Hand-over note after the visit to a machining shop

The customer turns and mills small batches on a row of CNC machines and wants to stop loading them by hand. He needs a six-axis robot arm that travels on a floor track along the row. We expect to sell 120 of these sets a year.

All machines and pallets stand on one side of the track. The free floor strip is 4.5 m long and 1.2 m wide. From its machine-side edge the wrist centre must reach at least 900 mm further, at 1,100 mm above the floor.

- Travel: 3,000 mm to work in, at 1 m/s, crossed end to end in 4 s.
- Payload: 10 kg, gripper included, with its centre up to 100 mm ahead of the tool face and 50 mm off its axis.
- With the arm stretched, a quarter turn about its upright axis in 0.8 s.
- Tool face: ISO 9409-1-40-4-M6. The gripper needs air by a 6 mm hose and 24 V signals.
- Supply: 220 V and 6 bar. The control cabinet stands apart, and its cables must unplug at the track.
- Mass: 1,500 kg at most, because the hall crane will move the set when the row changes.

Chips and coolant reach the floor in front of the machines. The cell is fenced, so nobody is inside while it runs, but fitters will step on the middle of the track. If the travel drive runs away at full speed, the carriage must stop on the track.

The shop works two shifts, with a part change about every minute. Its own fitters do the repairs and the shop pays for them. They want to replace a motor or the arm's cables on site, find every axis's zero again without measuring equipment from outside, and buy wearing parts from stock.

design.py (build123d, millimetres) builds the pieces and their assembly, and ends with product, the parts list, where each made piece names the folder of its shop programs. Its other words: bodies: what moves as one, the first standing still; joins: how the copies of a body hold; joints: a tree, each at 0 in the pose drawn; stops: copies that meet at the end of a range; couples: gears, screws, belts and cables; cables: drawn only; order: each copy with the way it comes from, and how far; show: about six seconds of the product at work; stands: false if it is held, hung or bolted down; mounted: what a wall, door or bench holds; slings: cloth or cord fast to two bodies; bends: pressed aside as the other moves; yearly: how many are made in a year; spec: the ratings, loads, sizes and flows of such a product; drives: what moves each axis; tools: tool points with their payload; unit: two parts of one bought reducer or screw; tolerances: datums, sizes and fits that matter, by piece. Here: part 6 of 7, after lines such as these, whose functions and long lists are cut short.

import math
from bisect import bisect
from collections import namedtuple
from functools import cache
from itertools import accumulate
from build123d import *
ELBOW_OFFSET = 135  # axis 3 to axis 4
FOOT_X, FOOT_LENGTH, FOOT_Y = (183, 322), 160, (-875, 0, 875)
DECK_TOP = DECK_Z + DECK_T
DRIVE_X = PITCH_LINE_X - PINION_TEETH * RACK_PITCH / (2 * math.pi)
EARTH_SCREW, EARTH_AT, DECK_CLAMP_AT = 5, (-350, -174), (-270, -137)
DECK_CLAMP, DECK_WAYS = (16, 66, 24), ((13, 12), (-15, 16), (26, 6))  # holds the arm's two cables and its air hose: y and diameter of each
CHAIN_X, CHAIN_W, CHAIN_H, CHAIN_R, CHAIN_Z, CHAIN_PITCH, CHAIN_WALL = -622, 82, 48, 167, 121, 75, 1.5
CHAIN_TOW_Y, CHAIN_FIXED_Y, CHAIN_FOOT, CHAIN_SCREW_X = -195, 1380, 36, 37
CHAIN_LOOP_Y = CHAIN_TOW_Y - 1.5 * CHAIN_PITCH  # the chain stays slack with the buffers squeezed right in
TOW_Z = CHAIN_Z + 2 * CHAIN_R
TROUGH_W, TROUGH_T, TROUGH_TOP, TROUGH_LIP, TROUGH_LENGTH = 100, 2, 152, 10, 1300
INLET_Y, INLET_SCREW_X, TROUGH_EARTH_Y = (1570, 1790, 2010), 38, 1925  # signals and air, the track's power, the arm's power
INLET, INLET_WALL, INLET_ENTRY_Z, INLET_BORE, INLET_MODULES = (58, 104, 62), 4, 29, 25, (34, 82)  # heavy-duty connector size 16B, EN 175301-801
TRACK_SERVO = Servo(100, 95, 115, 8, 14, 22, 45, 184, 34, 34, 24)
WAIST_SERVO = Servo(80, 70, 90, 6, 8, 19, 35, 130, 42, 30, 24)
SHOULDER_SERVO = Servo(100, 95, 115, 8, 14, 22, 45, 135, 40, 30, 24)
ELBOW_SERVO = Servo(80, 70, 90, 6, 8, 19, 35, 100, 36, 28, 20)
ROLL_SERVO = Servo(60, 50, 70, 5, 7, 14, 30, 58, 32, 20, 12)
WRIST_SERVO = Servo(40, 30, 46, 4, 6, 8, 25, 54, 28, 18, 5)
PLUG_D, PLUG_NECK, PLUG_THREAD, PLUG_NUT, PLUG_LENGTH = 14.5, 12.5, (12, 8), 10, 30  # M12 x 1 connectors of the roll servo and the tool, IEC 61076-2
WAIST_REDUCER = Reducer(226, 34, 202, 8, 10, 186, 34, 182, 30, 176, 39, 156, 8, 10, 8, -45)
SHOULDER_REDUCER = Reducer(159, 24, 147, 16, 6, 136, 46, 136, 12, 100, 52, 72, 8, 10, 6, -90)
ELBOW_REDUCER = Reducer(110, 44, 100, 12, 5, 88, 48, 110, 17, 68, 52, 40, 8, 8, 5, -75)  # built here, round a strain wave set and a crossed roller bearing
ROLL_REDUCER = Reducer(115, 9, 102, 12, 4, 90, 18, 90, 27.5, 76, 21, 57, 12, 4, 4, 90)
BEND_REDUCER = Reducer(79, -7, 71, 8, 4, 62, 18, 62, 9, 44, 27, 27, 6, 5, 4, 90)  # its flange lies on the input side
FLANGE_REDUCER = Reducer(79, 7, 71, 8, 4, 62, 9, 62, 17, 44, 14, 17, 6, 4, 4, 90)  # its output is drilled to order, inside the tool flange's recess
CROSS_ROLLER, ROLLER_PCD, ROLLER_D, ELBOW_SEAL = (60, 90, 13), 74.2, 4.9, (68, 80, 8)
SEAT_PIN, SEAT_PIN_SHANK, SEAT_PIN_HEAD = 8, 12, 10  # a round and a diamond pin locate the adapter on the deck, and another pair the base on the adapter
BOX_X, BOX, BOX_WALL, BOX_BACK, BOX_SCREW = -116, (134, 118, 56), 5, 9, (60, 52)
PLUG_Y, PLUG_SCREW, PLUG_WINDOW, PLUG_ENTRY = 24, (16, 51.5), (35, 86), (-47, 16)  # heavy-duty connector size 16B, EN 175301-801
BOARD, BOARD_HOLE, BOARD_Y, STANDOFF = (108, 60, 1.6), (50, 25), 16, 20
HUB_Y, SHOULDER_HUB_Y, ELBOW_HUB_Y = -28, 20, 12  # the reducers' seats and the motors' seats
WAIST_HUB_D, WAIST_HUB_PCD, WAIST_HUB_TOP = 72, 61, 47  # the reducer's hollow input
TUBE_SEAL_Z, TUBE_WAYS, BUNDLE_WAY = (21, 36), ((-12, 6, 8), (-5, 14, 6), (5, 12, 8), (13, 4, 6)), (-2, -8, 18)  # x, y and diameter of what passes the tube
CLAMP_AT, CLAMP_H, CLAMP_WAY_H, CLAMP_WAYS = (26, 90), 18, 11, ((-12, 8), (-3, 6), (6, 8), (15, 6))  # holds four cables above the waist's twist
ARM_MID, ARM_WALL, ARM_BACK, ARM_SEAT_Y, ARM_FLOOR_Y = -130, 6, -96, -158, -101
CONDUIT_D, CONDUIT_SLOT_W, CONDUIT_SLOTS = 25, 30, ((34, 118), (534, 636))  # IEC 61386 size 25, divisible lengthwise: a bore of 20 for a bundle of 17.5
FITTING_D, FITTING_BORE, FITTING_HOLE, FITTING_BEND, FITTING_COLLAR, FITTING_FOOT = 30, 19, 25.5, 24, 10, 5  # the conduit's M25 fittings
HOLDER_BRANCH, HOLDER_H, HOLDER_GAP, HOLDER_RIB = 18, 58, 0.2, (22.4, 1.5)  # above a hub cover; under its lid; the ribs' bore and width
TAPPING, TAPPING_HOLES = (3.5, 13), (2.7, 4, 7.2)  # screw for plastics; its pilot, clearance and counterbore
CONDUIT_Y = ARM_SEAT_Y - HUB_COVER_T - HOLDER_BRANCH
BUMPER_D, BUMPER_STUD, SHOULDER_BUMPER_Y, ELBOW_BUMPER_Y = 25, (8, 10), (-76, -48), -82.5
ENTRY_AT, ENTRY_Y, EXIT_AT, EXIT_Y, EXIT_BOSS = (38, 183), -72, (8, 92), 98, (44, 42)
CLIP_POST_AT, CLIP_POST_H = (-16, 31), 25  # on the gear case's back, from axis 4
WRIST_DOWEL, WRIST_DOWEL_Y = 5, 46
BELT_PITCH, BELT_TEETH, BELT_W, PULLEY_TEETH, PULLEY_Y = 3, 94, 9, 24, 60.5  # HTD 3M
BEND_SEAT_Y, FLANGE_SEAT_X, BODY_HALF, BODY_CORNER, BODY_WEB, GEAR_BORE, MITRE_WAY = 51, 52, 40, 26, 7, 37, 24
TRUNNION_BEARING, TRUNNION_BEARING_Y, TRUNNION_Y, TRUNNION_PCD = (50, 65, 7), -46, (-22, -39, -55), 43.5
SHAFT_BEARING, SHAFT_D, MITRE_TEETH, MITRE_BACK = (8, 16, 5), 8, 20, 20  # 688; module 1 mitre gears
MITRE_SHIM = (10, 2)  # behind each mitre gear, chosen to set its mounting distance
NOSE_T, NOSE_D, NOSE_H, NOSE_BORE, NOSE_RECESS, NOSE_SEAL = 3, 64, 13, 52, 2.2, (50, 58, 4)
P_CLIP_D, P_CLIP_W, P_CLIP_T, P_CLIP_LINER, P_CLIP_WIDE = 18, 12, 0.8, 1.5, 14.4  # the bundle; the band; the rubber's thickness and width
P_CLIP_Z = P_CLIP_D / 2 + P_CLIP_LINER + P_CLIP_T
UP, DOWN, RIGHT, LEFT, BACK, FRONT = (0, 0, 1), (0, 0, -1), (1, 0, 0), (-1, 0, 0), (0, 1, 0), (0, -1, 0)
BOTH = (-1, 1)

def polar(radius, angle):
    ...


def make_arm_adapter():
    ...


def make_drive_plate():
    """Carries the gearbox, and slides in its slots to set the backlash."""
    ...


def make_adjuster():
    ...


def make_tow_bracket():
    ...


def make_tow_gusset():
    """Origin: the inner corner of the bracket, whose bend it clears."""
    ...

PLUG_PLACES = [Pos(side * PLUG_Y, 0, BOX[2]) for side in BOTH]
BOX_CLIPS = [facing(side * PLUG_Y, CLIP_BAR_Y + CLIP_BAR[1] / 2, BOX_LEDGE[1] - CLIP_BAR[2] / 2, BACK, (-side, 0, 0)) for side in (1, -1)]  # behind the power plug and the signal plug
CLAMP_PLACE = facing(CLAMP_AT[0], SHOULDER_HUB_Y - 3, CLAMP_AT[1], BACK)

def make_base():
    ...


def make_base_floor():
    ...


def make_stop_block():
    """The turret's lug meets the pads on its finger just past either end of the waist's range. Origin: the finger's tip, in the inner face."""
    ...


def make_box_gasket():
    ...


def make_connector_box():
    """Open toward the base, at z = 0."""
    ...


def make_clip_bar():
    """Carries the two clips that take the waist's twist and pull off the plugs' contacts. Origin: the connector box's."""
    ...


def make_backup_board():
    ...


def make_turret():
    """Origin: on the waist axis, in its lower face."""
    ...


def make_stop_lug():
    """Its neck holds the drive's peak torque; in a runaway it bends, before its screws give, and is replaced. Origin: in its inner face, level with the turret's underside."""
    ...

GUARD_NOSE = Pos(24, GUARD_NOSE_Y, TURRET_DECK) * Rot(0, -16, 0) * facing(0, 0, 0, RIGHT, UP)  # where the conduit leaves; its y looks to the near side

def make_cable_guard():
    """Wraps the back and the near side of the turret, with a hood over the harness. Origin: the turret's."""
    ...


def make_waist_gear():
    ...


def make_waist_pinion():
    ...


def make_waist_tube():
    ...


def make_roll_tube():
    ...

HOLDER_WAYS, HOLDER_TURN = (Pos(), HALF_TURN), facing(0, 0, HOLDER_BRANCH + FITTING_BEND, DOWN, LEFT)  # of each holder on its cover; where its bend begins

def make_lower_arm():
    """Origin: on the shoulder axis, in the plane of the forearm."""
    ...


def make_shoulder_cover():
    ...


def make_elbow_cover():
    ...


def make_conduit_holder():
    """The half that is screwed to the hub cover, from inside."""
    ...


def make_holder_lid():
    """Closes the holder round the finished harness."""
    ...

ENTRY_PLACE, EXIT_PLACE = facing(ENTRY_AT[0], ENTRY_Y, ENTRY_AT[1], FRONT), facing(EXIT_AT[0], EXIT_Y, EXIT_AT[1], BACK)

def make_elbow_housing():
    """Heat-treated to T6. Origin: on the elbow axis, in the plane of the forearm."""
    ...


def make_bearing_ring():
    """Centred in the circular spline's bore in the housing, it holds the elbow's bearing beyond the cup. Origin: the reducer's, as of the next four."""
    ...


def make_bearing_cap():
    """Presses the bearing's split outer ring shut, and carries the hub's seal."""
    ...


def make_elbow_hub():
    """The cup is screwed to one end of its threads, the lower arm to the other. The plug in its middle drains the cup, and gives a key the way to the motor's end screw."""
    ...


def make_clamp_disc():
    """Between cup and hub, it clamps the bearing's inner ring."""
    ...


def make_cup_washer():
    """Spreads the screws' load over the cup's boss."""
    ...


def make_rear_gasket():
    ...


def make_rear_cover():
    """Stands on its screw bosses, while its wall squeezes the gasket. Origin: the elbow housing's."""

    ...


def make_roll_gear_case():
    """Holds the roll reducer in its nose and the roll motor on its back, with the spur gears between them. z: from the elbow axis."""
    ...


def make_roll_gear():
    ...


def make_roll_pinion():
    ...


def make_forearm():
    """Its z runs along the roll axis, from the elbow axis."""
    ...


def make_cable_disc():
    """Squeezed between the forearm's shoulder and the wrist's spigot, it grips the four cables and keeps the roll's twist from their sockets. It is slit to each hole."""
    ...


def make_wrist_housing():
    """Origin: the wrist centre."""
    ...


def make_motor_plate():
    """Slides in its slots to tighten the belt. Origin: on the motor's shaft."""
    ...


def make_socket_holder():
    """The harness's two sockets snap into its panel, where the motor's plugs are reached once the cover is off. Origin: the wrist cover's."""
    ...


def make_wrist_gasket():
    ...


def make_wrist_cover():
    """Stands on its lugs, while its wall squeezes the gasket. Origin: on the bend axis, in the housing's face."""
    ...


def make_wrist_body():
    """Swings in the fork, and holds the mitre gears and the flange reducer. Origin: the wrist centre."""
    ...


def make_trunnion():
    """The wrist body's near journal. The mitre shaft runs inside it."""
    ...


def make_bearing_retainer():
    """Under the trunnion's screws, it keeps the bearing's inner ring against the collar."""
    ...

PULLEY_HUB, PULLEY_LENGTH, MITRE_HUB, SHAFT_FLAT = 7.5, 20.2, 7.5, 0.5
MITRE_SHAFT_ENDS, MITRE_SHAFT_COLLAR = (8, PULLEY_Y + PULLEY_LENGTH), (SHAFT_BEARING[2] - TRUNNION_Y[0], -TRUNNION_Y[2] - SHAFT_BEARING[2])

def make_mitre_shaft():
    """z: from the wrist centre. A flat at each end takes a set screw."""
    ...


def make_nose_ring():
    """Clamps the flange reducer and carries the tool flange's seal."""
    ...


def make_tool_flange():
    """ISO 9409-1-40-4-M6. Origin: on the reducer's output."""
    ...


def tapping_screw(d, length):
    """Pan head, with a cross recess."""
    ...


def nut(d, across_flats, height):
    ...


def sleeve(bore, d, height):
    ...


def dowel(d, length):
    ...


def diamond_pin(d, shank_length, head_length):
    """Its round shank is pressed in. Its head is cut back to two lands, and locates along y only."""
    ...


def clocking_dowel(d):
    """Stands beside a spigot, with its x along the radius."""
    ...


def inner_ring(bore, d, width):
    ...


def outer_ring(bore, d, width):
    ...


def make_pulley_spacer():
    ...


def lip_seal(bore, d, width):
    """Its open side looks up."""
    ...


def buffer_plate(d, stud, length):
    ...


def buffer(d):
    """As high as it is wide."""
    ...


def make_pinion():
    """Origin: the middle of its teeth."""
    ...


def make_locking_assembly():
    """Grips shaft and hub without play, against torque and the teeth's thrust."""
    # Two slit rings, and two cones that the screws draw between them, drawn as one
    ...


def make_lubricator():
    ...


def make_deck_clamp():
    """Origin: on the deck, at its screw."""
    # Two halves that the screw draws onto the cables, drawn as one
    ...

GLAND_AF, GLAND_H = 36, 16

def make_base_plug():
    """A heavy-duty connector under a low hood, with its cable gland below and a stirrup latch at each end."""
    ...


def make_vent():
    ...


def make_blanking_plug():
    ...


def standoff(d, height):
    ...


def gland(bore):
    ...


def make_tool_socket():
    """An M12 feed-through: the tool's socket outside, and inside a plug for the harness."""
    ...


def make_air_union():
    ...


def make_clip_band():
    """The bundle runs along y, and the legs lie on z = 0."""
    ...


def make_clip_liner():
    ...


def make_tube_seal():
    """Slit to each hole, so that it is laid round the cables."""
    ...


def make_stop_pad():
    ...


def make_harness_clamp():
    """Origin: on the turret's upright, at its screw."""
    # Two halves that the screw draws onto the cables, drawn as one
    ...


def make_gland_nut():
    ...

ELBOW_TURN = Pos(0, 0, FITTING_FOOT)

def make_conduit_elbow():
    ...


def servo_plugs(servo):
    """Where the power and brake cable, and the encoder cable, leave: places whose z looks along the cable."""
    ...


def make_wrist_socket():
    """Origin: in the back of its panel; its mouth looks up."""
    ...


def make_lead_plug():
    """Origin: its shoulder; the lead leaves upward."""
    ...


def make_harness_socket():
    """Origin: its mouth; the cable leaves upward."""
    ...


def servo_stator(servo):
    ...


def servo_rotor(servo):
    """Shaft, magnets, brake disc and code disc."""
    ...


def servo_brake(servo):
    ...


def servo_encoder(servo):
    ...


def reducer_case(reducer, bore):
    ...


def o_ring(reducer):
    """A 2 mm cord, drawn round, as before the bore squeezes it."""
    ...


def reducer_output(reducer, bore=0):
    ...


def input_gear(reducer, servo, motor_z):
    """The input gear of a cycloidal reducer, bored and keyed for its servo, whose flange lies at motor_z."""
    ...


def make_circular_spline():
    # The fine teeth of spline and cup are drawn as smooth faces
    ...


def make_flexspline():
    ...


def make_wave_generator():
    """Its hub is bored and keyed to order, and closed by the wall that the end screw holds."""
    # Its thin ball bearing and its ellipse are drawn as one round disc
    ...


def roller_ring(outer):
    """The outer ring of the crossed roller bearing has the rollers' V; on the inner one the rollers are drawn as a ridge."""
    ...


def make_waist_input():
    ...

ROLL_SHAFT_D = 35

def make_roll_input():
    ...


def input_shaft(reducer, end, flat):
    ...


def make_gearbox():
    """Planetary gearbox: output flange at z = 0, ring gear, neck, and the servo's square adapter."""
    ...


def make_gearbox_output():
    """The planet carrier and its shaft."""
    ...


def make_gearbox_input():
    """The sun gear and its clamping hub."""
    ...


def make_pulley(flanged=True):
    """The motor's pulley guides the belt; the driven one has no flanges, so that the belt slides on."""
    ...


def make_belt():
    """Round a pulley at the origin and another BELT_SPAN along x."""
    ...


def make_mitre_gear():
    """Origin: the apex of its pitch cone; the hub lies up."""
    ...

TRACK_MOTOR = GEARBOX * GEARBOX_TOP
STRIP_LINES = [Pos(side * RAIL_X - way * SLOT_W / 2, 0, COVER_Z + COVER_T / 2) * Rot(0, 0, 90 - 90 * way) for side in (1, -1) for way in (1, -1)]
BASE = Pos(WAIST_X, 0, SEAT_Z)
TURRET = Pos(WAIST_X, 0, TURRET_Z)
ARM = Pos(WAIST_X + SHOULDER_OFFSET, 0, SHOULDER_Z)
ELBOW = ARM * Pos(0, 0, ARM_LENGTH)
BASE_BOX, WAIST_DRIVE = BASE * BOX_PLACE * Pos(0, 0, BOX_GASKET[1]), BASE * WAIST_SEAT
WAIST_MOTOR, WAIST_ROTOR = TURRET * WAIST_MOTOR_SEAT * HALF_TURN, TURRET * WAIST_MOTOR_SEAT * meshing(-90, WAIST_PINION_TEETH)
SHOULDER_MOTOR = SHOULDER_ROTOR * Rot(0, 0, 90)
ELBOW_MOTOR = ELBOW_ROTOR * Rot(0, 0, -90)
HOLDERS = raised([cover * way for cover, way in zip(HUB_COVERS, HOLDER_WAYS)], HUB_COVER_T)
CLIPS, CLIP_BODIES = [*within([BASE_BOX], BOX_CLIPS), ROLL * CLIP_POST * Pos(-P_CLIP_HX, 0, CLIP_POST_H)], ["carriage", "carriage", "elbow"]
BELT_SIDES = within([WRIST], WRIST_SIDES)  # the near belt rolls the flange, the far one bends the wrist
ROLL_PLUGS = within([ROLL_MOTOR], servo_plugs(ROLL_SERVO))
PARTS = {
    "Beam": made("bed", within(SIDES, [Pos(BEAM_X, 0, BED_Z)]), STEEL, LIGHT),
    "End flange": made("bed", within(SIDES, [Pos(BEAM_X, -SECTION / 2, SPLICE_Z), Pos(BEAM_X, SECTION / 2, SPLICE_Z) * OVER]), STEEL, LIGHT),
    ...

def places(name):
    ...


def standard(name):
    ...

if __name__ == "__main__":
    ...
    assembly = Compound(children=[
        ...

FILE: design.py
        *[place * make_lubricator() for place in places("Lubricator")],  # Lubricator
        *[place * make_arm_adapter() for place in places("Arm adapter")],  # Arm adapter
        *[place * dowel(SEAT_PIN, SEAT_PIN_SHANK + SEAT_PIN_HEAD) for place in places("Adapter dowel")],  # Adapter dowel
        *[place * diamond_pin(SEAT_PIN, SEAT_PIN_SHANK, SEAT_PIN_HEAD) for place in places("Adapter diamond pin")],  # Adapter diamond pin
        *[place * standard("Adapter screw") for place in places("Adapter screw")],  # Adapter screw
        *[place * make_drive_plate() for place in places("Drive plate")],  # Drive plate
        *[place * sleeve(10.5, 20, 2) for place in places("Drive plate washer")],  # Drive plate washer
        *[place * standard("Drive plate screw") for place in places("Drive plate screw")],  # Drive plate screw
        *[place * make_gearbox() for place in places("Gearbox")],  # Gearbox
        *[place * make_gearbox_output() for place in places("Gearbox output")],  # Gearbox output
        *[place * make_gearbox_input() for place in places("Gearbox input")],  # Gearbox input
        *[place * standard("Gearbox screw") for place in places("Gearbox screw")],  # Gearbox screw
        *[place * standard("Clamp screw") for place in places("Clamp screw")],  # Clamp screw
        *[place * make_pinion() for place in places("Pinion")],  # Pinion
        *[place * standard("Pinion set screw") for place in places("Pinion set screw")],  # Pinion set screw
        *[place * make_locking_assembly() for place in places("Locking assembly")],  # Locking assembly
        *[place * servo_stator(TRACK_SERVO) for place in places("Track stator")],  # Track stator
        *[place * servo_rotor(TRACK_SERVO) for place in places("Track rotor")],  # Track rotor
        *[place * servo_brake(TRACK_SERVO) for place in places("Track brake")],  # Track brake
        *[place * servo_encoder(TRACK_SERVO) for place in places("Track encoder")],  # Track encoder
        *[place * standard("Track motor screw") for place in places("Track motor screw")],  # Track motor screw
        *[place * make_adjuster() for place in places("Adjuster")],  # Adjuster
        *[place * standard("Adjuster screw") for place in places("Adjuster screw")],  # Adjuster screw
        *[place * standard("Push screw") for place in places("Push screw")],  # Push screw
        *[place * nut(6, 10, 5.2) for place in places("Push screw nut")],  # Push screw nut
        *[place * make_tow_bracket() for place in places("Tow bracket")],  # Tow bracket
        *[place * make_tow_gusset() for place in places("Tow gusset")],  # Tow gusset
        *[place * standard("Tow bracket screw") for place in places("Tow bracket screw")],  # Tow bracket screw
        *[place * standard("Chain screw") for place in places("Chain screw")],  # Chain screw
        *[place * make_deck_clamp() for place in places("Deck clamp")],  # Deck clamp
        *[place * standard("Deck clamp screw") for place in places("Deck clamp screw")],  # Deck clamp screw
        *[place * make_base() for place in places("Base")],  # Base
        *[place * make_base_floor() for place in places("Base floor")],  # Base floor
        *[place * standard("Base floor screw") for place in places("Base floor screw")],  # Base floor screw
        *[place * dowel(SEAT_PIN, SEAT_PIN_SHANK + SEAT_PIN_HEAD) for place in places("Base dowel")],  # Base dowel
        *[place * diamond_pin(SEAT_PIN, SEAT_PIN_SHANK, SEAT_PIN_HEAD) for place in places("Base diamond pin")],  # Base diamond pin
        *[place * standard("Base screw") for place in places("Base screw")],  # Base screw
        *[place * standard("Base grease plug") for place in places("Base grease plug")],  # Base grease plug
        *[place * make_stop_block() for place in places("Stop block")],  # Stop block
        *[place * make_stop_pad() for place in places("Stop pad")],  # Stop pad
        *[place * standard("Stop block screw") for place in places("Stop block screw")],  # Stop block screw
        *[place * make_connector_box() for place in places("Connector box")],  # Connector box
        *[place * make_box_gasket() for place in places("Box gasket")],  # Box gasket
        *[place * standard("Box screw") for place in places("Box screw")],  # Box screw
        *[place * make_base_plug() for place in places("Base plug")],  # Base plug
        *[place * standard("Plug screw") for place in places("Plug screw")],  # Plug screw
        *[place * make_vent() for place in places("Vent")],  # Vent
        *[place * make_blanking_plug() for place in places("Blanking plug")],  # Blanking plug
        *[place * standoff(3, STANDOFF) for place in places("Stand-off")],  # Stand-off
        *[place * make_backup_board() for place in places("Backup board")],  # Backup board
        *[place * standard("Board screw") for place in places("Board screw")],  # Board screw
        *[place * make_clip_bar() for place in places("Clip bar")],  # Clip bar
        *[place * standard("Clip bar screw") for place in places("Clip bar screw")],  # Clip bar screw
        *[place * make_clip_band() for place in places("Clip band")],  # Clip band
        *[place * make_clip_liner() for place in places("Clip liner")],  # Clip liner
        *[place * standard("Clip screw") for place in places("Clip screw")],  # Clip screw
        *[place * reducer_case(WAIST_REDUCER, WAIST_HUB_D) for place in places("Waist reducer case")],  # Waist reducer case
        *[place * reducer_output(WAIST_REDUCER, WAIST_HUB_D + 0.1) for place in places("Waist reducer output")],  # Waist reducer output
        *[place * make_waist_input() for place in places("Waist reducer input")],  # Waist reducer input
        *[place * clocking_dowel(WAIST_REDUCER.pin) for place in places("Waist dowel")],  # Waist dowel
        *[place * o_ring(WAIST_REDUCER) for place in places("Waist O-ring")],  # Waist O-ring
        *[place * standard("Waist case screw") for place in places("Waist case screw")],  # Waist case screw
        *[place * lip_seal(45, 62, 8) for place in places("Waist seal")],  # Waist seal
        *[place * make_waist_gear() for place in places("Waist gear")],  # Waist gear
        *[place * standard("Waist gear screw") for place in places("Waist gear screw")],  # Waist gear screw
        *[place * make_turret() for place in places("Turret")],  # Turret
        *[place * make_waist_tube() for place in places("Waist tube")],  # Waist tube
        *[place * make_tube_seal() for place in places("Tube seal")],  # Tube seal
        *[place * standard("Turret screw") for place in places("Turret screw")],  # Turret screw
        *[place * make_stop_lug() for place in places("Stop lug")],  # Stop lug
        *[place * standard("Stop lug screw") for place in places("Stop lug screw")],  # Stop lug screw
        *[place * standard("Turret grease plug") for place in places("Turret grease plug")],  # Turret grease plug
        *[place * servo_stator(WAIST_SERVO) for place in places("Waist stator")],  # Waist stator
        *[place * servo_rotor(WAIST_SERVO) for place in places("Waist rotor")],  # Waist rotor
        *[place * servo_brake(WAIST_SERVO) for place in places("Waist brake")],  # Waist brake
        *[place * servo_encoder(WAIST_SERVO) for place in places("Waist encoder")],  # Waist encoder
        *[place * make_waist_pinion() for place in places("Waist pinion")],  # Waist pinion
        *[place * standard("Waist pinion screw") for place in places("Waist pinion screw")],  # Waist pinion screw
        *[place * standard("Waist motor screw") for place in places("Waist motor screw")],  # Waist motor screw
        *[place * make_cable_guard() for place in places("Cable guard")],  # Cable guard
        *[place * make_harness_clamp() for place in places("Harness clamp")],  # Harness clamp
        *[place * standard("Harness clamp screw") for place in places("Harness clamp screw")],  # Harness clamp screw
        *[place * make_conduit_elbow() for place in places("Conduit elbow")],  # Conduit elbow
        *[place * make_gland_nut() for place in places("Gland nut")],  # Gland nut
        *[place * standard("Guard screw") for place in places("Guard screw")],  # Guard screw
        *[place * reducer_case(SHOULDER_REDUCER, SHOULDER_SERVO.shaft + 14) for place in places("Shoulder reducer case")],  # Shoulder reducer case
        *[place * reducer_output(SHOULDER_REDUCER) for place in places("Shoulder reducer output")],  # Shoulder reducer output
        *[place * input_gear(SHOULDER_REDUCER, SHOULDER_SERVO, HUB_Y - SHOULDER_HUB_Y) for place in places("Shoulder reducer input")],  # Shoulder reducer input
        *[place * clocking_dowel(SHOULDER_REDUCER.pin) for place in places("Shoulder dowel")],  # Shoulder dowel
        *[place * standard("Input gear screw") for place in places("Input gear screw")],  # Input gear screw
        *[place * o_ring(SHOULDER_REDUCER) for place in places("Shoulder O-ring")],  # Shoulder O-ring
        *[place * standard("Shoulder case screw") for place in places("Shoulder case screw")],  # Shoulder case screw
        *[place * servo_stator(SHOULDER_SERVO) for place in places("Shoulder stator")],  # Shoulder stator
        *[place * servo_rotor(SHOULDER_SERVO) for place in places("Shoulder rotor")],  # Shoulder rotor
        *[place * servo_brake(SHOULDER_SERVO) for place in places("Shoulder brake")],  # Shoulder brake
        *[place * servo_encoder(SHOULDER_SERVO) for place in places("Shoulder encoder")],  # Shoulder encoder
        *[place * standard("Shoulder motor screw") for place in places("Shoulder motor screw")],  # Shoulder motor screw
        *[place * make_lower_arm() for place in places("Lower arm")],  # Lower arm
        *[place * buffer_plate(BUMPER_D, *BUMPER_STUD) for place in places("Bumper plate")],  # Bumper plate
        *[place * buffer(BUMPER_D) for place in places("Bumper")],  # Bumper
        *[place * standard("Shoulder screw") for place in places("Shoulder screw")],  # Shoulder screw
        *[place * standard("Elbow screw") for place in places("Elbow screw")],  # Elbow screw
        *[place * make_shoulder_cover() for place in places("Shoulder cover")],  # Shoulder cover
        *[place * make_elbow_cover() for place in places("Elbow cover")],  # Elbow cover
        *[place * standard("Hub cover screw") for place in places("Hub cover screw")],  # Hub cover screw
        *[place * make_conduit_holder() for place in places("Conduit holder")],  # Conduit holder
        *[place * tapping_screw(*TAPPING) for place in places("Holder foot screw")],  # Holder foot screw
        *[place * make_holder_lid() for place in places("Holder lid")],  # Holder lid
        *[place * tapping_screw(*TAPPING) for place in places("Holder lid screw")],  # Holder lid screw
        *[place * make_elbow_housing() for place in places("Elbow housing")],  # Elbow housing
        *[place * make_circular_spline() for place in places("Elbow reducer case")],  # Elbow reducer case
        *[place * make_flexspline() for place in places("Elbow reducer output")],  # Elbow reducer output
        *[place * make_wave_generator() for place in places("Elbow reducer input")],  # Elbow reducer input
        *[place * roller_ring(outer=True) for place in places("Elbow bearing outer ring")],  # Elbow bearing outer ring
        *[place * roller_ring(outer=False) for place in places("Elbow bearing inner ring")],  # Elbow bearing inner ring
        *[place * make_bearing_ring() for place in places("Bearing ring")],  # Bearing ring
        *[place * make_bearing_cap() for place in places("Bearing cap")],  # Bearing cap
        *[place * lip_seal(*ELBOW_SEAL) for place in places("Elbow seal")],  # Elbow seal
        *[place * make_elbow_hub() for place in places("Elbow hub")],  # Elbow hub
        *[place * make_clamp_disc() for place in places("Clamp disc")],  # Clamp disc
        *[place * make_cup_washer() for place in places("Cup washer")],  # Cup washer
        *[place * standard("Cup screw") for place in places("Cup screw")],  # Cup screw
        *[place * standard("Hub plug") for place in places("Hub plug")],  # Hub plug
        *[place * clocking_dowel(ELBOW_REDUCER.pin) for place in places("Elbow dowel")],  # Elbow dowel
        *[place * standard("Elbow case screw") for place in places("Elbow case screw")],  # Elbow case screw
        *[place * servo_stator(ELBOW_SERVO) for place in places("Elbow stator")],  # Elbow stator
        *[place * servo_rotor(ELBOW_SERVO) for place in places("Elbow rotor")],  # Elbow rotor
        *[place * servo_brake(ELBOW_SERVO) for place in places("Elbow brake")],  # Elbow brake
        *[place * servo_encoder(ELBOW_SERVO) for place in places("Elbow encoder")],  # Elbow encoder
        *[place * standard("End screw") for place in places("End screw")],  # End screw
        *[place * standard("Elbow motor screw") for place in places("Elbow motor screw")],  # Elbow motor screw
        *[place * standard("Elbow grease plug") for place in places("Elbow grease plug")],  # Elbow grease plug
        *[place * gland(FITTING_BORE) for place in places("Conduit gland")],  # Conduit gland
        *[place * gland(15) for place in places("Motor cable gland")],  # Motor cable gland
        *[place * make_tool_socket() for place in places("Tool socket")],  # Tool socket
        *[place * make_air_union() for place in places("Air union")],  # Air union
        *[place * make_rear_gasket() for place in places("Rear gasket")],  # Rear gasket
        *[place * make_rear_cover() for place in places("Rear cover")],  # Rear cover
        *[place * standard("Rear cover screw") for place in places("Rear cover screw")],  # Rear cover screw
        *[place * make_roll_gear_case() for place in places("Roll gear case")],  # Roll gear case
        *[place * standard("Gear case screw") for place in places("Gear case screw")],  # Gear case screw
        *[place * standoff(5, CLIP_POST_H) for place in places("Clip post")],  # Clip post
        *[place * lip_seal(25, 35, 7) for place in places("Roll seal")],  # Roll seal
        *[place * servo_stator(ROLL_SERVO) for place in places("Roll stator")],  # Roll stator
        *[place * servo_rotor(ROLL_SERVO) for place in places("Roll rotor")],  # Roll rotor
        *[place * servo_brake(ROLL_SERVO) for place in places("Roll brake")],  # Roll brake
        *[place * servo_encoder(ROLL_SERVO) for place in places("Roll encoder")],  # Roll encoder
        *[place * standard("Roll motor screw") for place in places("Roll motor screw")],  # Roll motor screw
        *[place * make_roll_pinion() for place in places("Roll pinion")],  # Roll pinion
        *[place * standard("Roll pinion screw") for place in places("Roll pinion screw")],  # Roll pinion screw
        *[place * reducer_case(ROLL_REDUCER, ROLL_SHAFT_D) for place in places("Roll reducer case")],  # Roll reducer case
        *[place * reducer_output(ROLL_REDUCER, ROLL_SHAFT_D + 0.1) for place in places("Roll reducer output")],  # Roll reducer output
        *[place * make_roll_input() for place in places("Roll reducer input")],  # Roll reducer input
        *[place * clocking_dowel(ROLL_REDUCER.pin) for place in places("Roll dowel")],  # Roll dowel
        *[place * standard("Roll case screw") for place in places("Roll case screw")],  # Roll case screw
        *[place * make_roll_gear() for place in places("Roll gear")],  # Roll gear
        *[place * standard("Roll gear screw") for place in places("Roll gear screw")],  # Roll gear screw
        *[place * make_forearm() for place in places("Forearm")],  # Forearm
        *[place * make_roll_tube() for place in places("Roll tube")],  # Roll tube
        *[place * standard("Forearm screw") for place in places("Forearm screw")],  # Forearm screw
        *[place * make_cable_disc() for place in places("Cable disc")],  # Cable disc
        *[place * make_wrist_housing() for place in places("Wrist housing")],  # Wrist housing
        *[place * standard("Wrist screw") for place in places("Wrist screw")],  # Wrist screw
        *[place * clocking_dowel(WRIST_DOWEL) for place in places("Wrist dowel")],  # Wrist dowel
        *[place * standard("Zero plug") for place in places("Zero plug")],  # Zero plug
        *[place * make_motor_plate() for place in places("Motor plate")],  # Motor plate
        *[place * standard("Motor plate screw") for place in places("Motor plate screw")],  # Motor plate screw
        *[place * servo_stator(WRIST_SERVO) for place in places("Wrist stator")],  # Wrist stator
        *[place * servo_rotor(WRIST_SERVO) for place in places("Wrist rotor")],  # Wrist rotor
        *[place * servo_brake(WRIST_SERVO) for place in places("Wrist brake")],  # Wrist brake
        *[place * servo_encoder(WRIST_SERVO) for place in places("Wrist encoder")],  # Wrist encoder
        *[place * standard("Wrist motor screw") for place in places("Wrist motor screw")],  # Wrist motor screw
        *[place * make_socket_holder() for place in places("Socket holder")],  # Socket holder
        *[place * standard("Socket holder screw") for place in places("Socket holder screw")],  # Socket holder screw
        *[place * make_wrist_socket() for place in places("Wrist socket")],  # Wrist socket
        *[place * make_lead_plug() for place in places("Lead plug")],  # Lead plug
        *[place * make_harness_socket() for place in places("Harness socket")],  # Harness socket
        *[place * make_pulley() for place in places("Pulley")],  # Pulley
        *[place * make_pulley(flanged=False) for place in places("Plain pulley")],  # Plain pulley
        *[place * standard("Pulley screw") for place in places("Pulley screw")],  # Pulley screw
        *[place * make_belt() for place in places("Belt")],  # Belt
        *[place * make_wrist_gasket() for place in places("Wrist gasket")],  # Wrist gasket
        *[place * make_wrist_cover() for place in places("Wrist cover")],  # Wrist cover
        *[place * standard("Wrist cover screw") for place in places("Wrist cover screw")],  # Wrist cover screw
        *[place * reducer_case(BEND_REDUCER, SHAFT_D) for place in places("Bend reducer case")],  # Bend reducer case
        *[place * reducer_output(BEND_REDUCER) for place in places("Bend reducer output")],  # Bend reducer output
        *[place * input_shaft(BEND_REDUCER, PULLEY_Y + PULLEY_LENGTH - BEND_SEAT_Y, PULLEY_LENGTH) for place in places("Bend reducer input")],  # Bend reducer input
        *[place * clocking_dowel(BEND_REDUCER.pin) for place in places("Bend dowel")],  # Bend dowel
        *[place * standard("Bend case screw") for place in places("Bend case screw")],  # Bend case screw
        *[place * outer_ring(*TRUNNION_BEARING) for place in places("Trunnion bearing outer ring")],  # Trunnion bearing outer ring
        *[place * inner_ring(*TRUNNION_BEARING) for place in places("Trunnion bearing inner ring")],  # Trunnion bearing inner ring
        *[place * make_wrist_body() for place in places("Wrist body")],  # Wrist body
        *[place * standard("Bend screw") for place in places("Bend screw")],  # Bend screw
        *[place * make_trunnion() for place in places("Trunnion")],  # Trunnion
        *[place * make_bearing_retainer() for place in places("Bearing retainer")],  # Bearing retainer
        *[place * standard("Trunnion screw") for place in places("Trunnion screw")],  # Trunnion screw
        *[place * outer_ring(*SHAFT_BEARING) for place in places("Shaft bearing outer ring")],  # Shaft bearing outer ring
        *[place * inner_ring(*SHAFT_BEARING) for place in places("Shaft bearing inner ring")],  # Shaft bearing inner ring
        *[place * make_mitre_shaft() for place in places("Mitre shaft")],  # Mitre shaft
        *[place * make_mitre_gear() for place in places("Mitre gear")],  # Mitre gear
        *[place * sleeve(SHAFT_D, *MITRE_SHIM) for place in places("Mitre shim")],  # Mitre shim
        *[place * make_pulley_spacer() for place in places("Pulley spacer")],  # Pulley spacer
        *[place * standard("Mitre gear screw") for place in places("Mitre gear screw")],  # Mitre gear screw
        *[place * reducer_case(FLANGE_REDUCER, SHAFT_D) for place in places("Flange reducer case")],  # Flange reducer case
        *[place * reducer_output(FLANGE_REDUCER) for place in places("Flange reducer output")],  # Flange reducer output
        *[place * input_shaft(FLANGE_REDUCER, FLANGE_SEAT_X - MITRE_SHAFT_ENDS[0], MITRE_BACK - MITRE_SHAFT_ENDS[0]) for place in places("Flange reducer input")],  # Flange reducer input
        *[place * clocking_dowel(FLANGE_REDUCER.pin) for place in places("Flange dowel")],  # Flange dowel
        *[place * make_nose_ring() for place in places("Nose ring")],  # Nose ring
        *[place * lip_seal(*NOSE_SEAL) for place in places("Nose seal")],  # Nose seal
        *[place * standard("Nose screw") for place in places("Nose screw")],  # Nose screw
        *[place * make_tool_flange() for place in places("Tool flange")],  # Tool flange
        *[place * standard("Tool flange screw") for place in places("Tool flange screw")],  # Tool flange screw
    ])


# ================================================================ product
def all_of(*names):
    return [f"{name}-{k + 1}" for name in names for k in range(len(places(name)))]


def some(name, *numbers):
    return [f"{name}-{k}" for k in numbers]


def nearest(name, place):
    return min(zip(all_of(name), places(name)), key=lambda pair: (pair[1].position - place.position).length)[0]


def joined(name, to, how):
    """Each copy of name to the copy of to that lies nearest."""
    return [[copy, nearest(to, place), how] for copy, place in zip(all_of(name), places(name))]


def way_of(place):
    return [round(v, 6) for v in Plane(place).z_dir]


def put(copies, way=UP, travel=60, **words):
    return {"put": [copies] if isinstance(copies, str) else copies, "from": list(way), "travel": travel, **words}


def fit(name, *numbers, travel=60, back=False):
    """Screws, nuts and pins go in along their own axes: one step for each direction."""
    steps = {}
    for k, place in enumerate(places(name), 1):
        if not numbers or k in numbers:
            steps.setdefault(tuple(-v if back else v for v in way_of(place)), []).append(f"{name}-{k}")
    return [put(copies, way, travel) for way, copies in steps.items()]


def group(name, *steps):
    return {"group": name, "steps": list(steps)}


def servo(name, k=1):
    return [f"{name} {part}-{k}" for part in ("stator", "rotor", "brake", "encoder")]


def reducer(name):
    return all_of(*(f"{name} reducer {part}" for part in ("case", "output", "input")))


def hinge(name, on, moves, place, span=None, axis=None):
    return {"name": name, "type": "hinge", "on": on, "moves": moves, "at": list(place.position), "axis": list(axis or way_of(place)), **({"range": span} if span else {})}


def share(name, k, parts=2):
    """The k-th of equal shares of a piece's copies."""
    copies = all_of(name)
    return copies[k * len(copies) // parts:(k + 1) * len(copies) // parts]


def bed_section(k):
    beams = share("Beam", k)
    return group(f"section {k + 1}", {"put": share("Cross member", k)}, put(beams[0], RIGHT), put(beams[1], LEFT),
                 put(some("End flange", 4 * k + 1, 4 * k + 4), FRONT), put(some("End flange", 4 * k + 2, 4 * k + 3), BACK),
                 put(share("Cover bridge", k), UP, 140), put(share("Cover bearer", k)), put(share("Rail pad", k)), put(share("Rack bar", k), UP, 100), put(share("Foot plate", k), DOWN),
                 put(share("Foot gusset", 2 * k, 4), RIGHT), put(share("Foot gusset", 2 * k + 1, 4), LEFT),
                 put(share("Side cover bearer", k)), put(share("Lifting eye", 2 * k, 4), RIGHT), put(share("Lifting eye", 2 * k + 1, 4), LEFT))


def strips(line):
    """The brush strips along one edge of a slot, cover by cover."""
    return share("Parted brush strip", line, len(STRIP_LINES)) + share("Brush strip", line, len(STRIP_LINES))


def covers(name, *edges):
    return group(name.lower() + "s", *[put(copy) for copy in all_of(name)], *[put(strips(line), way, 12) for line, way in edges])


def buffers(name, travel, *caps):
    return [put([f"{part}-{k}" for part in (f"{name} plate", name, *caps)], way_of(place), travel) for k, place in enumerate(places(name), 1)]


def clips(*numbers):
    """Bent shut round a bundle, and screwed down."""
    return [*[put(some("Clip band", k) + some("Clip liner", k), way_of(CLIPS[k - 1]), 20) for k in numbers], *fit("Clip screw", *numbers, travel=15)]


def earth_point(*numbers):
    return [*fit("Earth washer", *numbers, travel=10), *fit("Earth terminal", *numbers, travel=10), *fit("Earth screw", *numbers, travel=15)]


def wrist_motor(k):
    way = way_of(BELT_SIDES[k - 1])
    return [group(f"wrist motor {k}", {"put": servo("Wrist", k)}, put(f"Motor plate-{k}", way, 30), *fit("Wrist motor screw", 2 * k - 1, 2 * k, travel=12),
                  put(f"Pulley-{k}", way, 25), *fit("Pulley screw", k, travel=8)),
            put(f"@wrist motor {k}", way, 110), *fit("Motor plate screw", 2 * k - 1, 2 * k)]


# Diamond pins are pressed in with a keyed punch, their lands across the line to the spigot or the round pin.
ORDER = [
    {"put": all_of("Floor pad")},
    bed_section(0), put("@section 1", UP, 300), bed_section(1), put("@section 2", UP, 400),
    *fit("Splice dowel"), *fit("Splice screw"), *fit("Splice nut", travel=20, back=True),
    group("levelling screws", {"put": all_of("Levelling screw")}, *fit("Levelling nut", back=True)), put("@levelling screws", UP, 100), *fit("Hold-down screw", travel=70), *earth_point(1, 2),
    put(all_of("Rail")), *fit("Rail screw"), *fit("Rail cap", travel=10), *[put(copy) for copy in all_of("Rack")], *fit("Rack screw"),
    put(some("Guide block", 2, 4), FRONT, 760), put(some("Guide block", 1, 3), FRONT, 280),
    put(all_of("Limit switch"), RIGHT), {"put": some("Switch nut", 1, 3), "path": [[-43, 0, 0], [0, 0, 60]]}, put(some("Switch nut", 2, 4), RIGHT, 30),
    group("spacers", {"put": all_of("Block spacer")}, put(some("Strike plate", 1, 3), FRONT), put(some("Strike plate", 2, 4), BACK), *fit("Strike plate screw")), put("@spacers"), *fit("Block screw"),
    group("buffers", {"put": all_of("Buffer bracket")}, *buffers("Buffer", 30, "Buffer cap")),
    put("@buffers", UP, 100), put("End plate-1", FRONT), put("End plate-2", BACK), *fit("End plate screw"),
    covers("Top cover", (0, RIGHT), (3, LEFT)), put("@top covers"), *fit("Top cover screw"),
    covers("Side cover", (1, LEFT)), put("@side covers", UP, 190), *fit("Side cover screw"),
    put(all_of("Rack cover bearer")), covers("Rack cover", (2, RIGHT)), put("@rack covers", UP, 80), *fit("Rack cover screw"),
    put("Zero block-1", LEFT), *fit("Zero block screw"),
    group("deck", {"put": ["Carriage plate-1"]}, *fit("Adapter dowel"), *fit("Adapter diamond pin")),
    put("@deck"), *fit("Web screw"), *fit("Grease nipple"), put(some("Skirt", 1, 2), LEFT), put(some("Skirt", 3, 4), RIGHT), *fit("Skirt screw"),
    put(all_of("Felt axle", "Felt pinion"), DOWN, 40),
    group("adapter", {"put": ["Arm adapter-1"]}, *fit("Base dowel"), *fit("Base diamond pin")), put("@adapter"), *fit("Adapter screw"),
    group("track drive", {"put": all_of("Gearbox", "Gearbox output", "Gearbox input")}, put("Drive plate-1", DOWN, 170), *fit("Gearbox screw"), put("Pinion-1", DOWN, 130), *fit("Pinion set screw"), *fit("Locking assembly", travel=110)),
    {"put": ["@track drive"], "path": [[-5, 0, 0], [0, 0, 260]]}, put(all_of("Drive plate washer")), *fit("Drive plate screw"),
    put(servo("Track")), *fit("Clamp screw", travel=70), *fit("Track motor screw", travel=35),
    put("Lubricator-1"), put("Adjuster-1"), *fit("Adjuster screw"), group("push screw", {"put": ["Push screw-1"]}, put("Push screw nut-1", RIGHT)), put("@push screw", LEFT),
    put(all_of("Trough tie"), LEFT), *fit("Trough tie screw"),
    put(all_of("Trough stand"), LEFT), put(all_of("Trough cradle")), put("Trough-1"), group("trough", {"put": ["Trough-2"]}, *fit("Trough nut", travel=10)), put("@trough"), *fit("Tie foot screw"),
    group("tow bracket", {"put": ["Tow bracket-1"]}, put("Tow gusset-1")), put("@tow bracket"), *fit("Tow bracket screw"),
    put("Cable chain-1", UP, 100), put(all_of("Chain bracket"), BACK, 30), put(all_of("Inlet")), *fit("Chain screw"), *fit("Trough screw"),
    *earth_point(3, 4), put("Deck clamp-1"), *fit("Deck clamp screw"),

    group("base", {"put": ["Base-1"]}, *fit("Base floor"), *fit("Base floor screw"), *fit("Base grease plug", travel=20), *fit("Waist dowel", 1)), put("@base"), *fit("Base screw"),
    group("stop block", {"put": ["Stop block-1"]}, *fit("Stop pad", travel=10)), put("@stop block", LEFT), *fit("Stop block screw"),
    group("waist reducer", {"put": reducer("Waist")}, put("Waist O-ring-1", DOWN, 30), put("Waist O-ring-2", DOWN, 10), put("Waist seal-1", DOWN, 15), put("Waist gear-1"), *fit("Waist gear screw"), *fit("Waist dowel", 2)),
    put("@waist reducer"), *fit("Waist case screw"),

    group("turret", {"put": ["Turret-1"]}, put("Waist tube-1", DOWN), *fit("Turret grease plug", travel=20), *fit("Shoulder dowel", 1)), put("@turret", UP, 130), *fit("Turret screw"),
    put("Stop lug-1", RIGHT), *fit("Stop lug screw"),
    group("shoulder reducer", {"put": reducer("Shoulder")[:2]}, put("Shoulder O-ring-1", BACK), *fit("Shoulder dowel", 2)), put("@shoulder reducer", FRONT), *fit("Shoulder case screw"),
    group("shoulder motor", {"put": servo("Shoulder")}, put("Shoulder reducer input-1", FRONT), *fit("Input gear screw")), put("@shoulder motor", BACK, 90), *fit("Shoulder motor screw", travel=35),
    group("lower arm", {"put": ["Lower arm-1"]}, *buffers("Bumper", 15)), put("@lower arm", FRONT), *fit("Shoulder screw", travel=100),

    group("elbow reducer", {"put": ["Elbow hub-1"]}, *fit("Elbow dowel"), put(all_of("Elbow bearing inner ring", "Elbow bearing outer ring"), BACK, 30), put("Clamp disc-1", BACK, 20), put("Elbow reducer output-1", BACK, 20),
          put("Cup washer-1", BACK, 40), *fit("Cup screw"), put("Bearing ring-1", BACK), put("Elbow reducer case-1", BACK, 20), put("Elbow reducer input-1", BACK, 25),
          group("bearing cap", {"put": ["Bearing cap-1"]}, put("Elbow seal-1", FRONT, 15)), put("@bearing cap", FRONT, 25)),
    group("elbow", {"put": ["Elbow housing-1"]}, *fit("Elbow grease plug", travel=20), *fit("Tool socket"), *fit("Air union"), put("@elbow reducer", FRONT), *fit("Elbow case screw", travel=80),
          put(servo("Elbow"), BACK, 160), *fit("Elbow motor screw", travel=25), *fit("End screw", travel=80), *fit("Hub plug", travel=20)),
    put("@elbow", BACK), *fit("Elbow screw", travel=100),
    group("roll motor", {"put": servo("Roll")}, put("Roll pinion-1", RIGHT), *fit("Roll pinion screw")),
    group("roll gear case", {"put": ["Roll gear case-1"]}, *fit("Roll dowel", 1), put("Roll seal-1", LEFT), put("@roll motor", LEFT), *fit("Roll motor screw", travel=20), *fit("Clip post", travel=15)),
    put("@roll gear case", RIGHT, 150), *fit("Gear case screw"),
    group("roll reducer", {"put": reducer("Roll")}, put("Roll gear-1", LEFT), *fit("Roll gear screw"), *fit("Roll dowel", 2)), put("@roll reducer", RIGHT), *fit("Roll case screw"),
    group("forearm", {"put": ["Forearm-1"]}, put("Roll tube-1", LEFT), *fit("Wrist dowel")), put("@forearm", RIGHT, 100), *fit("Forearm screw", travel=260),
    group("bend reducer", {"put": reducer("Bend")}, *fit("Bend dowel", 2)),
    group("wrist", {"put": ["Wrist housing-1"]}, *fit("Bend dowel", 1), put("Wrist body-1", RIGHT, 100), *fit("Flange dowel", 1), put("@bend reducer", BACK), *fit("Bend case screw"), *fit("Bend screw", travel=100),
          group("trunnion", {"put": ["Mitre shaft-1"]}, put(some("Shaft bearing inner ring", 2) + some("Shaft bearing outer ring", 2), FRONT, 35), put("Trunnion-1", BACK),
                put(some("Shaft bearing inner ring", 1) + some("Shaft bearing outer ring", 1), BACK, 25), put("Mitre shim-1", BACK, 20), put("Mitre gear-1", BACK, 20), *fit("Mitre gear screw", 1)),
          put("@trunnion", FRONT), put(all_of("Trunnion bearing inner ring", "Trunnion bearing outer ring"), FRONT, 40), put("Bearing retainer-1", FRONT, 40), *fit("Trunnion screw"),
          group("flange reducer", {"put": reducer("Flange")}, *fit("Flange dowel", 2), put("Mitre shim-2", LEFT, 20), put("Mitre gear-2", LEFT, 20), *fit("Mitre gear screw", 2)), put("@flange reducer", RIGHT),
          group("nose", {"put": ["Nose ring-1"]}, put("Nose seal-1", RIGHT)), put("@nose", RIGHT), *fit("Nose screw"), put("Tool flange-1", RIGHT), *fit("Tool flange screw"),
          put("Pulley spacer-1", FRONT, 35), *fit("Plain pulley", travel=25), *fit("Pulley screw", 3, 4, travel=8), *fit("Zero plug", travel=10)),

    # The harness comes as one tested loom, with its plugs on, and is clipped into the connector box on the bench. Its plugs go one at a time, the largest first,
    # through the base's window and up the waist tube, through the tunnel, the lower arm's slots, the elbow housing's M32 holes and the roll tube. Seal, clamp,
    # conduits, fittings, holders and cable disc all open, and are shut round it. It comes out the same way, and no contact is drawn.
    group("clip bar", {"put": ["Clip bar-1"]}, *clips(1, 2)),
    group("connector box", {"put": ["Connector box-1"]}, put(all_of("Base plug"), LEFT), *fit("Plug screw"), *fit("Vent"), *fit("Blanking plug"), *fit("Stand-off"), put("Backup board-1", RIGHT), *fit("Board screw"),
          put("@clip bar", RIGHT, 30), *fit("Clip bar screw", travel=30)),
    put("Box gasket-1", LEFT), put("@connector box", LEFT), *fit("Box screw"),
    {"put": ["Tube seal-1"], "path": [[0, 0, 36], [0, -60, 0]]}, *fit("Harness clamp", travel=10), *fit("Harness clamp screw", travel=25),
    group("waist motor", {"put": servo("Waist")}, put("Waist pinion-1", DOWN), *fit("Waist pinion screw")), put("@waist motor"), *fit("Waist motor screw", travel=25),
    group("guard", {"put": ["Cable guard-1"]}, *fit("Conduit elbow", travel=15), *fit("Gland nut", travel=10, back=True)), {"put": ["@guard"], "path": [[0, 0, 4.2], [-70, -70, 0]]}, *fit("Guard screw"),
    *earth_point(5), group("hub covers", {"put": all_of("Shoulder cover", "Elbow cover")}, *fit("Conduit holder", travel=20), *fit("Holder foot screw", travel=20)), put("@hub covers", FRONT), *fit("Hub cover screw"),
    put("Holder lid-1", RIGHT, 20), put("Holder lid-2", LEFT, 20), *fit("Holder lid screw", travel=25), *fit("Conduit gland", travel=15), *fit("Motor cable gland", travel=15),
    *clips(3), *[{"put": [copy], "path": [[0, -off, 0], [-80, 0, 0]]} for copy, off in zip(all_of("Harness socket"), (10, 10, 30))],
    put("Cable disc-1", RIGHT, 15), put("@wrist", RIGHT), *[{"put": share("Wrist screw", k), "path": [[-33, 0, 0], [0, 60 * side, 0]]} for k, side in enumerate(BOTH)],
    *wrist_motor(1), *wrist_motor(2), *fit("Socket holder", travel=30), *fit("Socket holder screw", travel=15), *fit("Wrist socket", travel=15, back=True), *fit("Lead plug", travel=8),

    {"put": all_of("Belt"), "in_place": "wound"}, *fit("Wrist gasket"), *fit("Wrist cover"), *fit("Wrist cover screw"),
    put("Rear gasket-1", LEFT), put("Rear cover-1", LEFT), *fit("Rear cover screw"),
]

# Round dowels (m6 in H7) and seals are drawn at their nominal sizes, without their grip
# Screws, set screws, plugs and pressed tubes go in with locking compound. The flat joints of the grease rooms (servo flanges, the waist reducer's output, the elbow's
# ring and cap, the roll and wrist reducers' flanges, the webs under the deck), the base floor and the wrist's joint are closed with liquid gasket.
# The bundle is wrapped in sealing tape where it passes the tube seal, and the servos have shaft seals. None of these is drawn
JOINS = [
    *[[flange, f"Beam-{k // 2 + 1}", "weld"] for k, flange in enumerate(all_of("End flange"))], *joined("Rail pad", "Beam", "weld"), *joined("Side cover bearer", "Beam", "weld"), *joined("Lifting eye", "Beam", "weld"), *joined("Rack bar", "Beam", "weld"),
    *[[copy, f"Beam-{k // len(FOOT_Y) + 1}", "weld"] for k, copy in enumerate(all_of("Foot plate"))],
    *[[copy, f"Beam-{k // (2 * len(FOOT_Y)) + 1}", "weld"] for k, copy in enumerate(all_of("Foot gusset"))], *joined("Foot gusset", "Foot plate", "weld"),
    *[[copy, beam, "weld"] for k in (0, 1) for copy in share("Cross member", k) for beam in share("Beam", k)], *joined("Cover bridge", "Cross member", "weld"),
    *[[copy, bridge, "weld"] for k in (0, 1) for copy in share("Cover bearer", k) for bridge in share("Cover bridge", k)],
    *joined("Splice dowel", "End flange", "press"), *joined("Rail cap", "Rail", "press"), *joined("Trough nut", "Trough", "press"),
    *joined("Trough cradle", "Trough stand", "weld"), *[[f"Trough cradle-{2 * k + j}", f"Trough-{k + 1}", "weld"] for k in (0, 1) for j in (1, 2, 3)], *joined("Tow gusset", "Tow bracket", "weld"),
    *[[strip, cover, "clamp"] for line, name in enumerate(("Top cover", "Side cover", "Rack cover", "Top cover")) for strip, cover in zip(strips(line), all_of(name))],
    *joined("Chain bracket", "Cable chain", "snap"), *joined("Gearbox input", "Track rotor", "clamp"), *joined("Locking assembly", "Gearbox output", "clamp"), *joined("Locking assembly", "Pinion", "clamp"),
    *joined("Adapter dowel", "Carriage plate", "press"), *joined("Base dowel", "Arm adapter", "press"),
    *joined("Adapter diamond pin", "Carriage plate", "press"), *joined("Base diamond pin", "Arm adapter", "press"),
    *[[f"{name} dowel-{k}", f"{to}-1", "press"] for name, housing in (("Waist", "Base"), ("Shoulder", "Turret"), ("Roll", "Roll gear case"), ("Bend", "Wrist housing"), ("Flange", "Wrist body"))
      for k, to in ((1, housing), (2, f"{name} reducer output"))], *joined("Elbow dowel", "Elbow hub", "press"), *joined("Wrist dowel", "Forearm", "press"),
    *joined("Stop pad", "Stop block", "glue"), *joined("Wrist gasket", "Wrist housing", "glue"), *joined("Rear gasket", "Elbow housing", "glue"),  # all self-adhesive
    *joined("Tube seal", "Waist tube", "press"), *joined("Waist tube", "Turret", "press"), *joined("Roll tube", "Forearm", "press"),
    *joined("Wrist socket", "Socket holder", "snap"), *joined("Lead plug", "Wrist socket", "snap"),
    *joined("Waist seal", "Waist reducer input", "press"), *joined("Elbow seal", "Bearing cap", "press"), *joined("Roll seal", "Roll gear case", "press"), *joined("Nose seal", "Nose ring", "press"),
    *joined("Trunnion bearing outer ring", "Wrist housing", "press"), *joined("Trunnion bearing inner ring", "Trunnion", "press"),
    *joined("Shaft bearing outer ring", "Trunnion", "press"), *joined("Shaft bearing inner ring", "Mitre shaft", "press"),
]

BODIES = {}
for name, part in PARTS.items():
    for copy, link in zip(all_of(name), part.bodies):
        BODIES.setdefault(link, []).append(copy)


def via(link, frame, *stops):
    """Points of a cable that a link carries, each with its heading, in the coordinates of frame."""
    heading = lambda point, way: (frame * Pos(Vector(point) + Vector(way).normalized())).position - (frame * Pos(point)).position
    return [[link, [round(v, 2) for v in (frame * Pos(point)).position], [round(v, 3) for v in heading(point, way)]] for point, way in stops]


def plugged(link, motor, servo, k):
    return via(link, motor * servo_plugs(servo)[k], ((0, 0, 0), DOWN))


def cable(d, finish, *runs):
    return {"d": d, "finish": finish, "through": [stop for run in runs for stop in run]}


def backwards(run):
    return [[link, point, [-v for v in way]] for link, point, way in run[::-1]]


def beside(run, x, y):
    """A run that keeps its place in a bundle round the given one, x and y off where that starts along +x."""
    shift, last, stops = Vector(0, x, y), Vector(RIGHT), []
    for link, point, way in run:
        way = Vector(way)
        shift -= (last + way) * (shift.dot(way) / (1 + last.dot(way)))
        stops += via(link, Pos(), (Vector(point) + shift, way))
        last = way
    return stops


def from_inlet(k, x=0, z=0, side=0):
    """Out of an inlet's front gland, x and z off its middle, and along one side of the trough past the inlets before it."""
    mouth = INLET_Y[k] - INLET[1] / 2 - GLAND_H
    stops = [(x, INLET_Y[k] - INLET_MODULES[1] / 2), (x, mouth), *[(side * (INLET[0] + TROUGH_W - 2 * TROUGH_T) / 4, y) for y in (INLET_Y[k - 1] + 52, INLET_Y[0] - 52) if k]]
    return via("bed", Pos(CHAIN_X, 0, CHAIN_Z + INLET_ENTRY_Z + z), *[((*stop, 0), FRONT) for stop in stops])


def into_inlet(k, x=0):
    """In by its rear gland."""
    mouth = INLET_Y[k] + INLET[1] / 2 + GLAND_H
    return via("bed", Pos(CHAIN_X + x, 0, CHAIN_Z + INLET_ENTRY_Z), ((0, mouth, 0), FRONT), ((0, INLET_Y[k] + INLET_MODULES[1] / 2, 0), FRONT))


def through_chain(x):
    low, high, chain = CHAIN_Z + CHAIN_H / 2, TOW_Z + CHAIN_H / 2, Pos(CHAIN_X + x, 0)
    loop = [((0, CHAIN_LOOP_Y - polar(CHAIN_R, a)[1], low + CHAIN_R - polar(CHAIN_R, a)[0]), (0, -polar(1, a)[0], polar(1, a)[1])) for a in range(0, 181, 45)]
    return via("bed", chain, ((0, CHAIN_FIXED_Y, low), FRONT), *loop[:2]) + via("carriage", chain, *loop[2:], ((0, CHAIN_TOW_Y, high), BACK))


def to_track_servo(k, x, y):
    return via("carriage", Pos(DRIVE_X, 0, DECK_TOP), ((x - 200, y - 180, 52), (1, 1, -0.7)), ((-110, y - 40, 24), (1, 1, 0)), ((-40, y, 34), (1, 0, 0.3)), ((10, y, 100), UP), ((10, y, 200 + 70 * k), UP)) + plugged("carriage", TRACK_MOTOR, TRACK_SERVO, k)


def to_base(way, k, aside=0):
    """Through one way of the deck clamp into the signal plug's gland (k = 0) or the power plug's."""
    plug, y = (BASE_BOX * PLUG_PLACES[k] * Pos(-aside, *PLUG_ENTRY)).position, DECK_CLAMP_AT[1] + DECK_WAYS[way][0]
    clamp = [((DECK_CLAMP_AT[0] + x, y, DECK_TOP + DECK_CLAMP[2] / 2), RIGHT) for x in (-10, 10)]
    return via("carriage", Pos(), ((-545, y + 10, 466), (1, 0, -0.5)), ((-430, y, DECK_TOP + 22), RIGHT), *clamp, ((plug.X - 48, plug.Y - 22 + aside, DECK_TOP + 9), (1, 0.5, 0)), (tuple(plug), UP))


INSERT_Z = BOX[2] - BOX_BACK - 2
# Each line's place in its bundle, as a radius and an angle: behind the power plug and the signal plug, and in the conduit
BASE_BUNDLES = ({"waist": (5.1, 105), "shoulder": (5.1, 3), "elbow": (6.1, -139), "roll": (4.9, -87), "flange": (1.2, -125), "bend": (5.8, 171), "earth": (7, -53)},
                {"waist": (6, 62), "shoulder": (5.6, -38), "elbow": (6.5, -122), "roll": (7, -83), "flange": (2.7, 131), "bend": (6.6, 120), "tool": (1.7, -103), "air": (6, -174)})
ARM_BUNDLE = ({"elbow": (5.8, -125), "roll": (6.7, -34), "flange": (2.8, 27), "bend": (6.8, 81), "earth": (6.7, -78)},
              {"elbow": (6.3, -179), "roll": (3, -60), "flange": (6.8, 0), "bend": (6.8, 40), "tool": (1.6, -179), "air": (5.8, 127)})
# The slack loop climbs once round the base's bore. From the clips to the tube seal it gives the waist's twist 620 mm and more: 275 degrees a metre, in cables made for 360
WAIST_LOOP = via("carriage", BASE, ((0, -64, 50), RIGHT), ((66, 0, 56), (0, 1, 0.08)), ((0, 68, 68), (-1, 0, 0.1)), ((-63, 0, 88), (0.05, -1, 0.1)), ((-26, -30, 104), (1, 0.3, 0.4)))


def through_base(k, line):
    """From the power plug's insert (k = 0) or the signal plug's, through its clip and round the loop, where the signals lie above the power."""
    x, y, _ = (BOX_CLIPS[k] * Pos(0, 0, P_CLIP_Z)).position
    apart = BOTH[k] * (P_CLIP_D + 1) / 2
    middle = via("carriage", BASE_BOX, ((x, y, INSERT_Z), DOWN), ((x, y, -8), DOWN)) + beside(WAIST_LOOP, 0, apart) + via("carriage", BASE, ((-apart, 0, 146), UP))
    return beside(middle, *polar(*BASE_BUNDLES[k][line]))


def up_the_waist(x, y, _):
    return via("turret", TURRET, *[((x, y, z), UP) for z in TUBE_SEAL_Z])


def clamped(way):
    return via("turret", TURRET, *[((CLAMP_WAYS[way][0], CLAMP_PLACE.position.Y + CLAMP_WAY_H, CLAMP_AT[1] + z), UP) for z in (-2, 6)])


def to_waist_servo(k):
    return through_base(k, "waist") + up_the_waist(*TUBE_WAYS[k]) + clamped(k) + via("turret", TURRET, ((-36 + 8 * k, 21 + 3 * k, 150 + 36 * k), (-0.35, 0, 1))) + plugged("turret", WAIST_MOTOR, WAIST_SERVO, k)


def to_shoulder_servo(k):
    round_the_others = via("turret", TURRET, ((7, 14.8, -30), (0.3, 0, 1))) if k else []
    return through_base(k, "shoulder") + round_the_others + up_the_waist(*TUBE_WAYS[2 + k]) + clamped(2 + k) + via("turret", TURRET, ((36 + 3 * k, 30 - k, 141 - 11 * k), (1, 0.15, 0.4)), ((58, 61, 153 - 11 * k), (0, 1, 0.2)), ((50 - 2 * k, 138 + 34 * k, 160 - 8 * k), BACK)) + plugged("turret", SHOULDER_MOTOR, SHOULDER_SERVO, k)


def through_fitting(link, frame):
    return via(link, frame, *[((0, FITTING_BEND - polar(FITTING_BEND, a)[0], polar(FITTING_BEND, a)[1]), (0, *polar(1, 90 - a))) for a in (0, 45, 90)], ((0, FITTING_BEND + FITTING_COLLAR, FITTING_BEND), BACK))


def to_swivel(link, start, holder, lean):
    """From a fitting that looks to the near side, in half a circle that leans aside, onto a joint's axis: there the joint only twists the cables, and takes no length."""
    end, stops = (holder * Pos(0, 0, HOLDER_H)).position, []
    half = Vector(end.X - start[1][0], 0, end.Z - start[1][2]) / 2
    out, aside = Vector(FRONT) * half.length, Vector(BACK).cross(half.normalized()) * lean
    for c, s in [polar(1, a) for a in range(0, 181, 30)]:
        stops.append((end - half * (1 + c) + out * s + aside * s * s, half * s + out * c + aside * 2 * s * c))
    return [start, *via(link, Pos(), *stops)]


def dip(z, y0, y1):
    """The conduit's S through a slot of the lower arm, from z on."""
    return via("lower arm", ARM, ((0, y0, z), UP), ((0, (y0 + y1) / 2, z + 56), (0, y1 - y0, 45)), ((0, y1, z + 112), UP))


GUARD_BEND = through_fitting("turret", TURRET * GUARD_NOSE * ELBOW_TURN)
HOLDER_BENDS = [through_fitting("lower arm", holder * HOLDER_TURN) for holder in HOLDERS]
CONDUITS = [to_swivel("turret", GUARD_BEND[-1], HOLDERS[0], 19),
            dip(FITTING_BEND + FITTING_COLLAR, CONDUIT_Y, ARM_MID) + dip(CONDUIT_SLOTS[1][0] + 4, ARM_MID, CONDUIT_Y) + backwards(HOLDER_BENDS[1][-1:]),
            backwards(to_swivel("elbow", *via("elbow", ELBOW * ENTRY_PLACE, ((0, 0, GLAND_H), UP)), HOLDERS[1], -5))]
TO_SHOULDER = (up_the_waist(*BUNDLE_WAY)
               + via("turret", TURRET, ((-4, -16, 56), (-0.26, -1, 1)), ((-10, -38, 64), (-0.3, -1, 0)), ((-24, -85, 57), (-0.2, -1, -0.25)), ((-26, -116, 52), (0, -1, -0.4)))
               + via("turret", TURRET * GUARD_NOSE, ((0, 0, -12), UP)) + GUARD_BEND + CONDUITS[0][1:])
TO_ELBOW = (TO_SHOULDER + HOLDER_BENDS[0] + CONDUITS[1][1:-1] + backwards(HOLDER_BENDS[1]) + CONDUITS[2] + via("elbow", ELBOW * ENTRY_PLACE, ((0, 0, -22), DOWN))
            + via("elbow", CLIPS[2], *[((0, side * P_CLIP_WIDE / 2, P_CLIP_Z), FRONT) for side in (1, -1)]))
# The wrist's four cables go round the elbow housing before they enter the roll tube. From the clip to the cable disc the roll's twist has 580 mm: 330 degrees a metre
ROLL_LOOP = (via("elbow", ELBOW, ((16, 17, 189.5), (-1, 0.15, 0.1)), ((-11.5, -14, 186), (-0.15, -1, -0.5)), ((-16, -46, 146), DOWN), ((10, -32, 104), (1, 0.6, 0)), ((40, -8, 124), (1, 0.6, 0.8)), ((68, 0, ELBOW_OFFSET), RIGHT))
             + via("forearm", ELBOW, ((220, 0, ELBOW_OFFSET), RIGHT)))


def to_elbow(k, line):
    """One line of the bundle, from its base plug to the clip in the elbow housing."""
    return through_base(k, line) + beside(TO_ELBOW, *polar(*ARM_BUNDLE[k][line]))


def socketed(link, place):
    return via(link, place, ((0, 0, PLUG_LENGTH), DOWN))


def to_elbow_servo(k):
    x, z = EXIT_AT[0] - 3.5 + 7 * k, EXIT_AT[1]
    return (to_elbow(k, "elbow") + via("elbow", ELBOW, ((x + 26, 11 + k, 155), (-0.2, 0, -1)), ((x + 14, 11, 118), (-0.4, 0, -1)), ((x, 40, z), BACK), ((x, EXIT_Y + GLAND_H, z), BACK),
                                       ((41, 146 + 17 * k, z + 4 - 13 * k), (1, 0, -0.2)), ((58 + 3 * k, 142 + 22 * k, 75 - 12 * k), DOWN)) + plugged("elbow", ELBOW_MOTOR, ELBOW_SERVO, k))


def to_roll_servo(k):
    return to_elbow(k, "roll") + via("elbow", ELBOW, ((15 - k, 6.5 + 4 * k, 172.5 + 5 * k), (-1, 0, -0.1)), ((1 - 6 * k, -12 + 2 * k, 169 + 3 * k), (0, -1, -0.35)), ((6 - 14 * k, -28, 152), DOWN)) + socketed("elbow", ROLL_PLUGS[k])
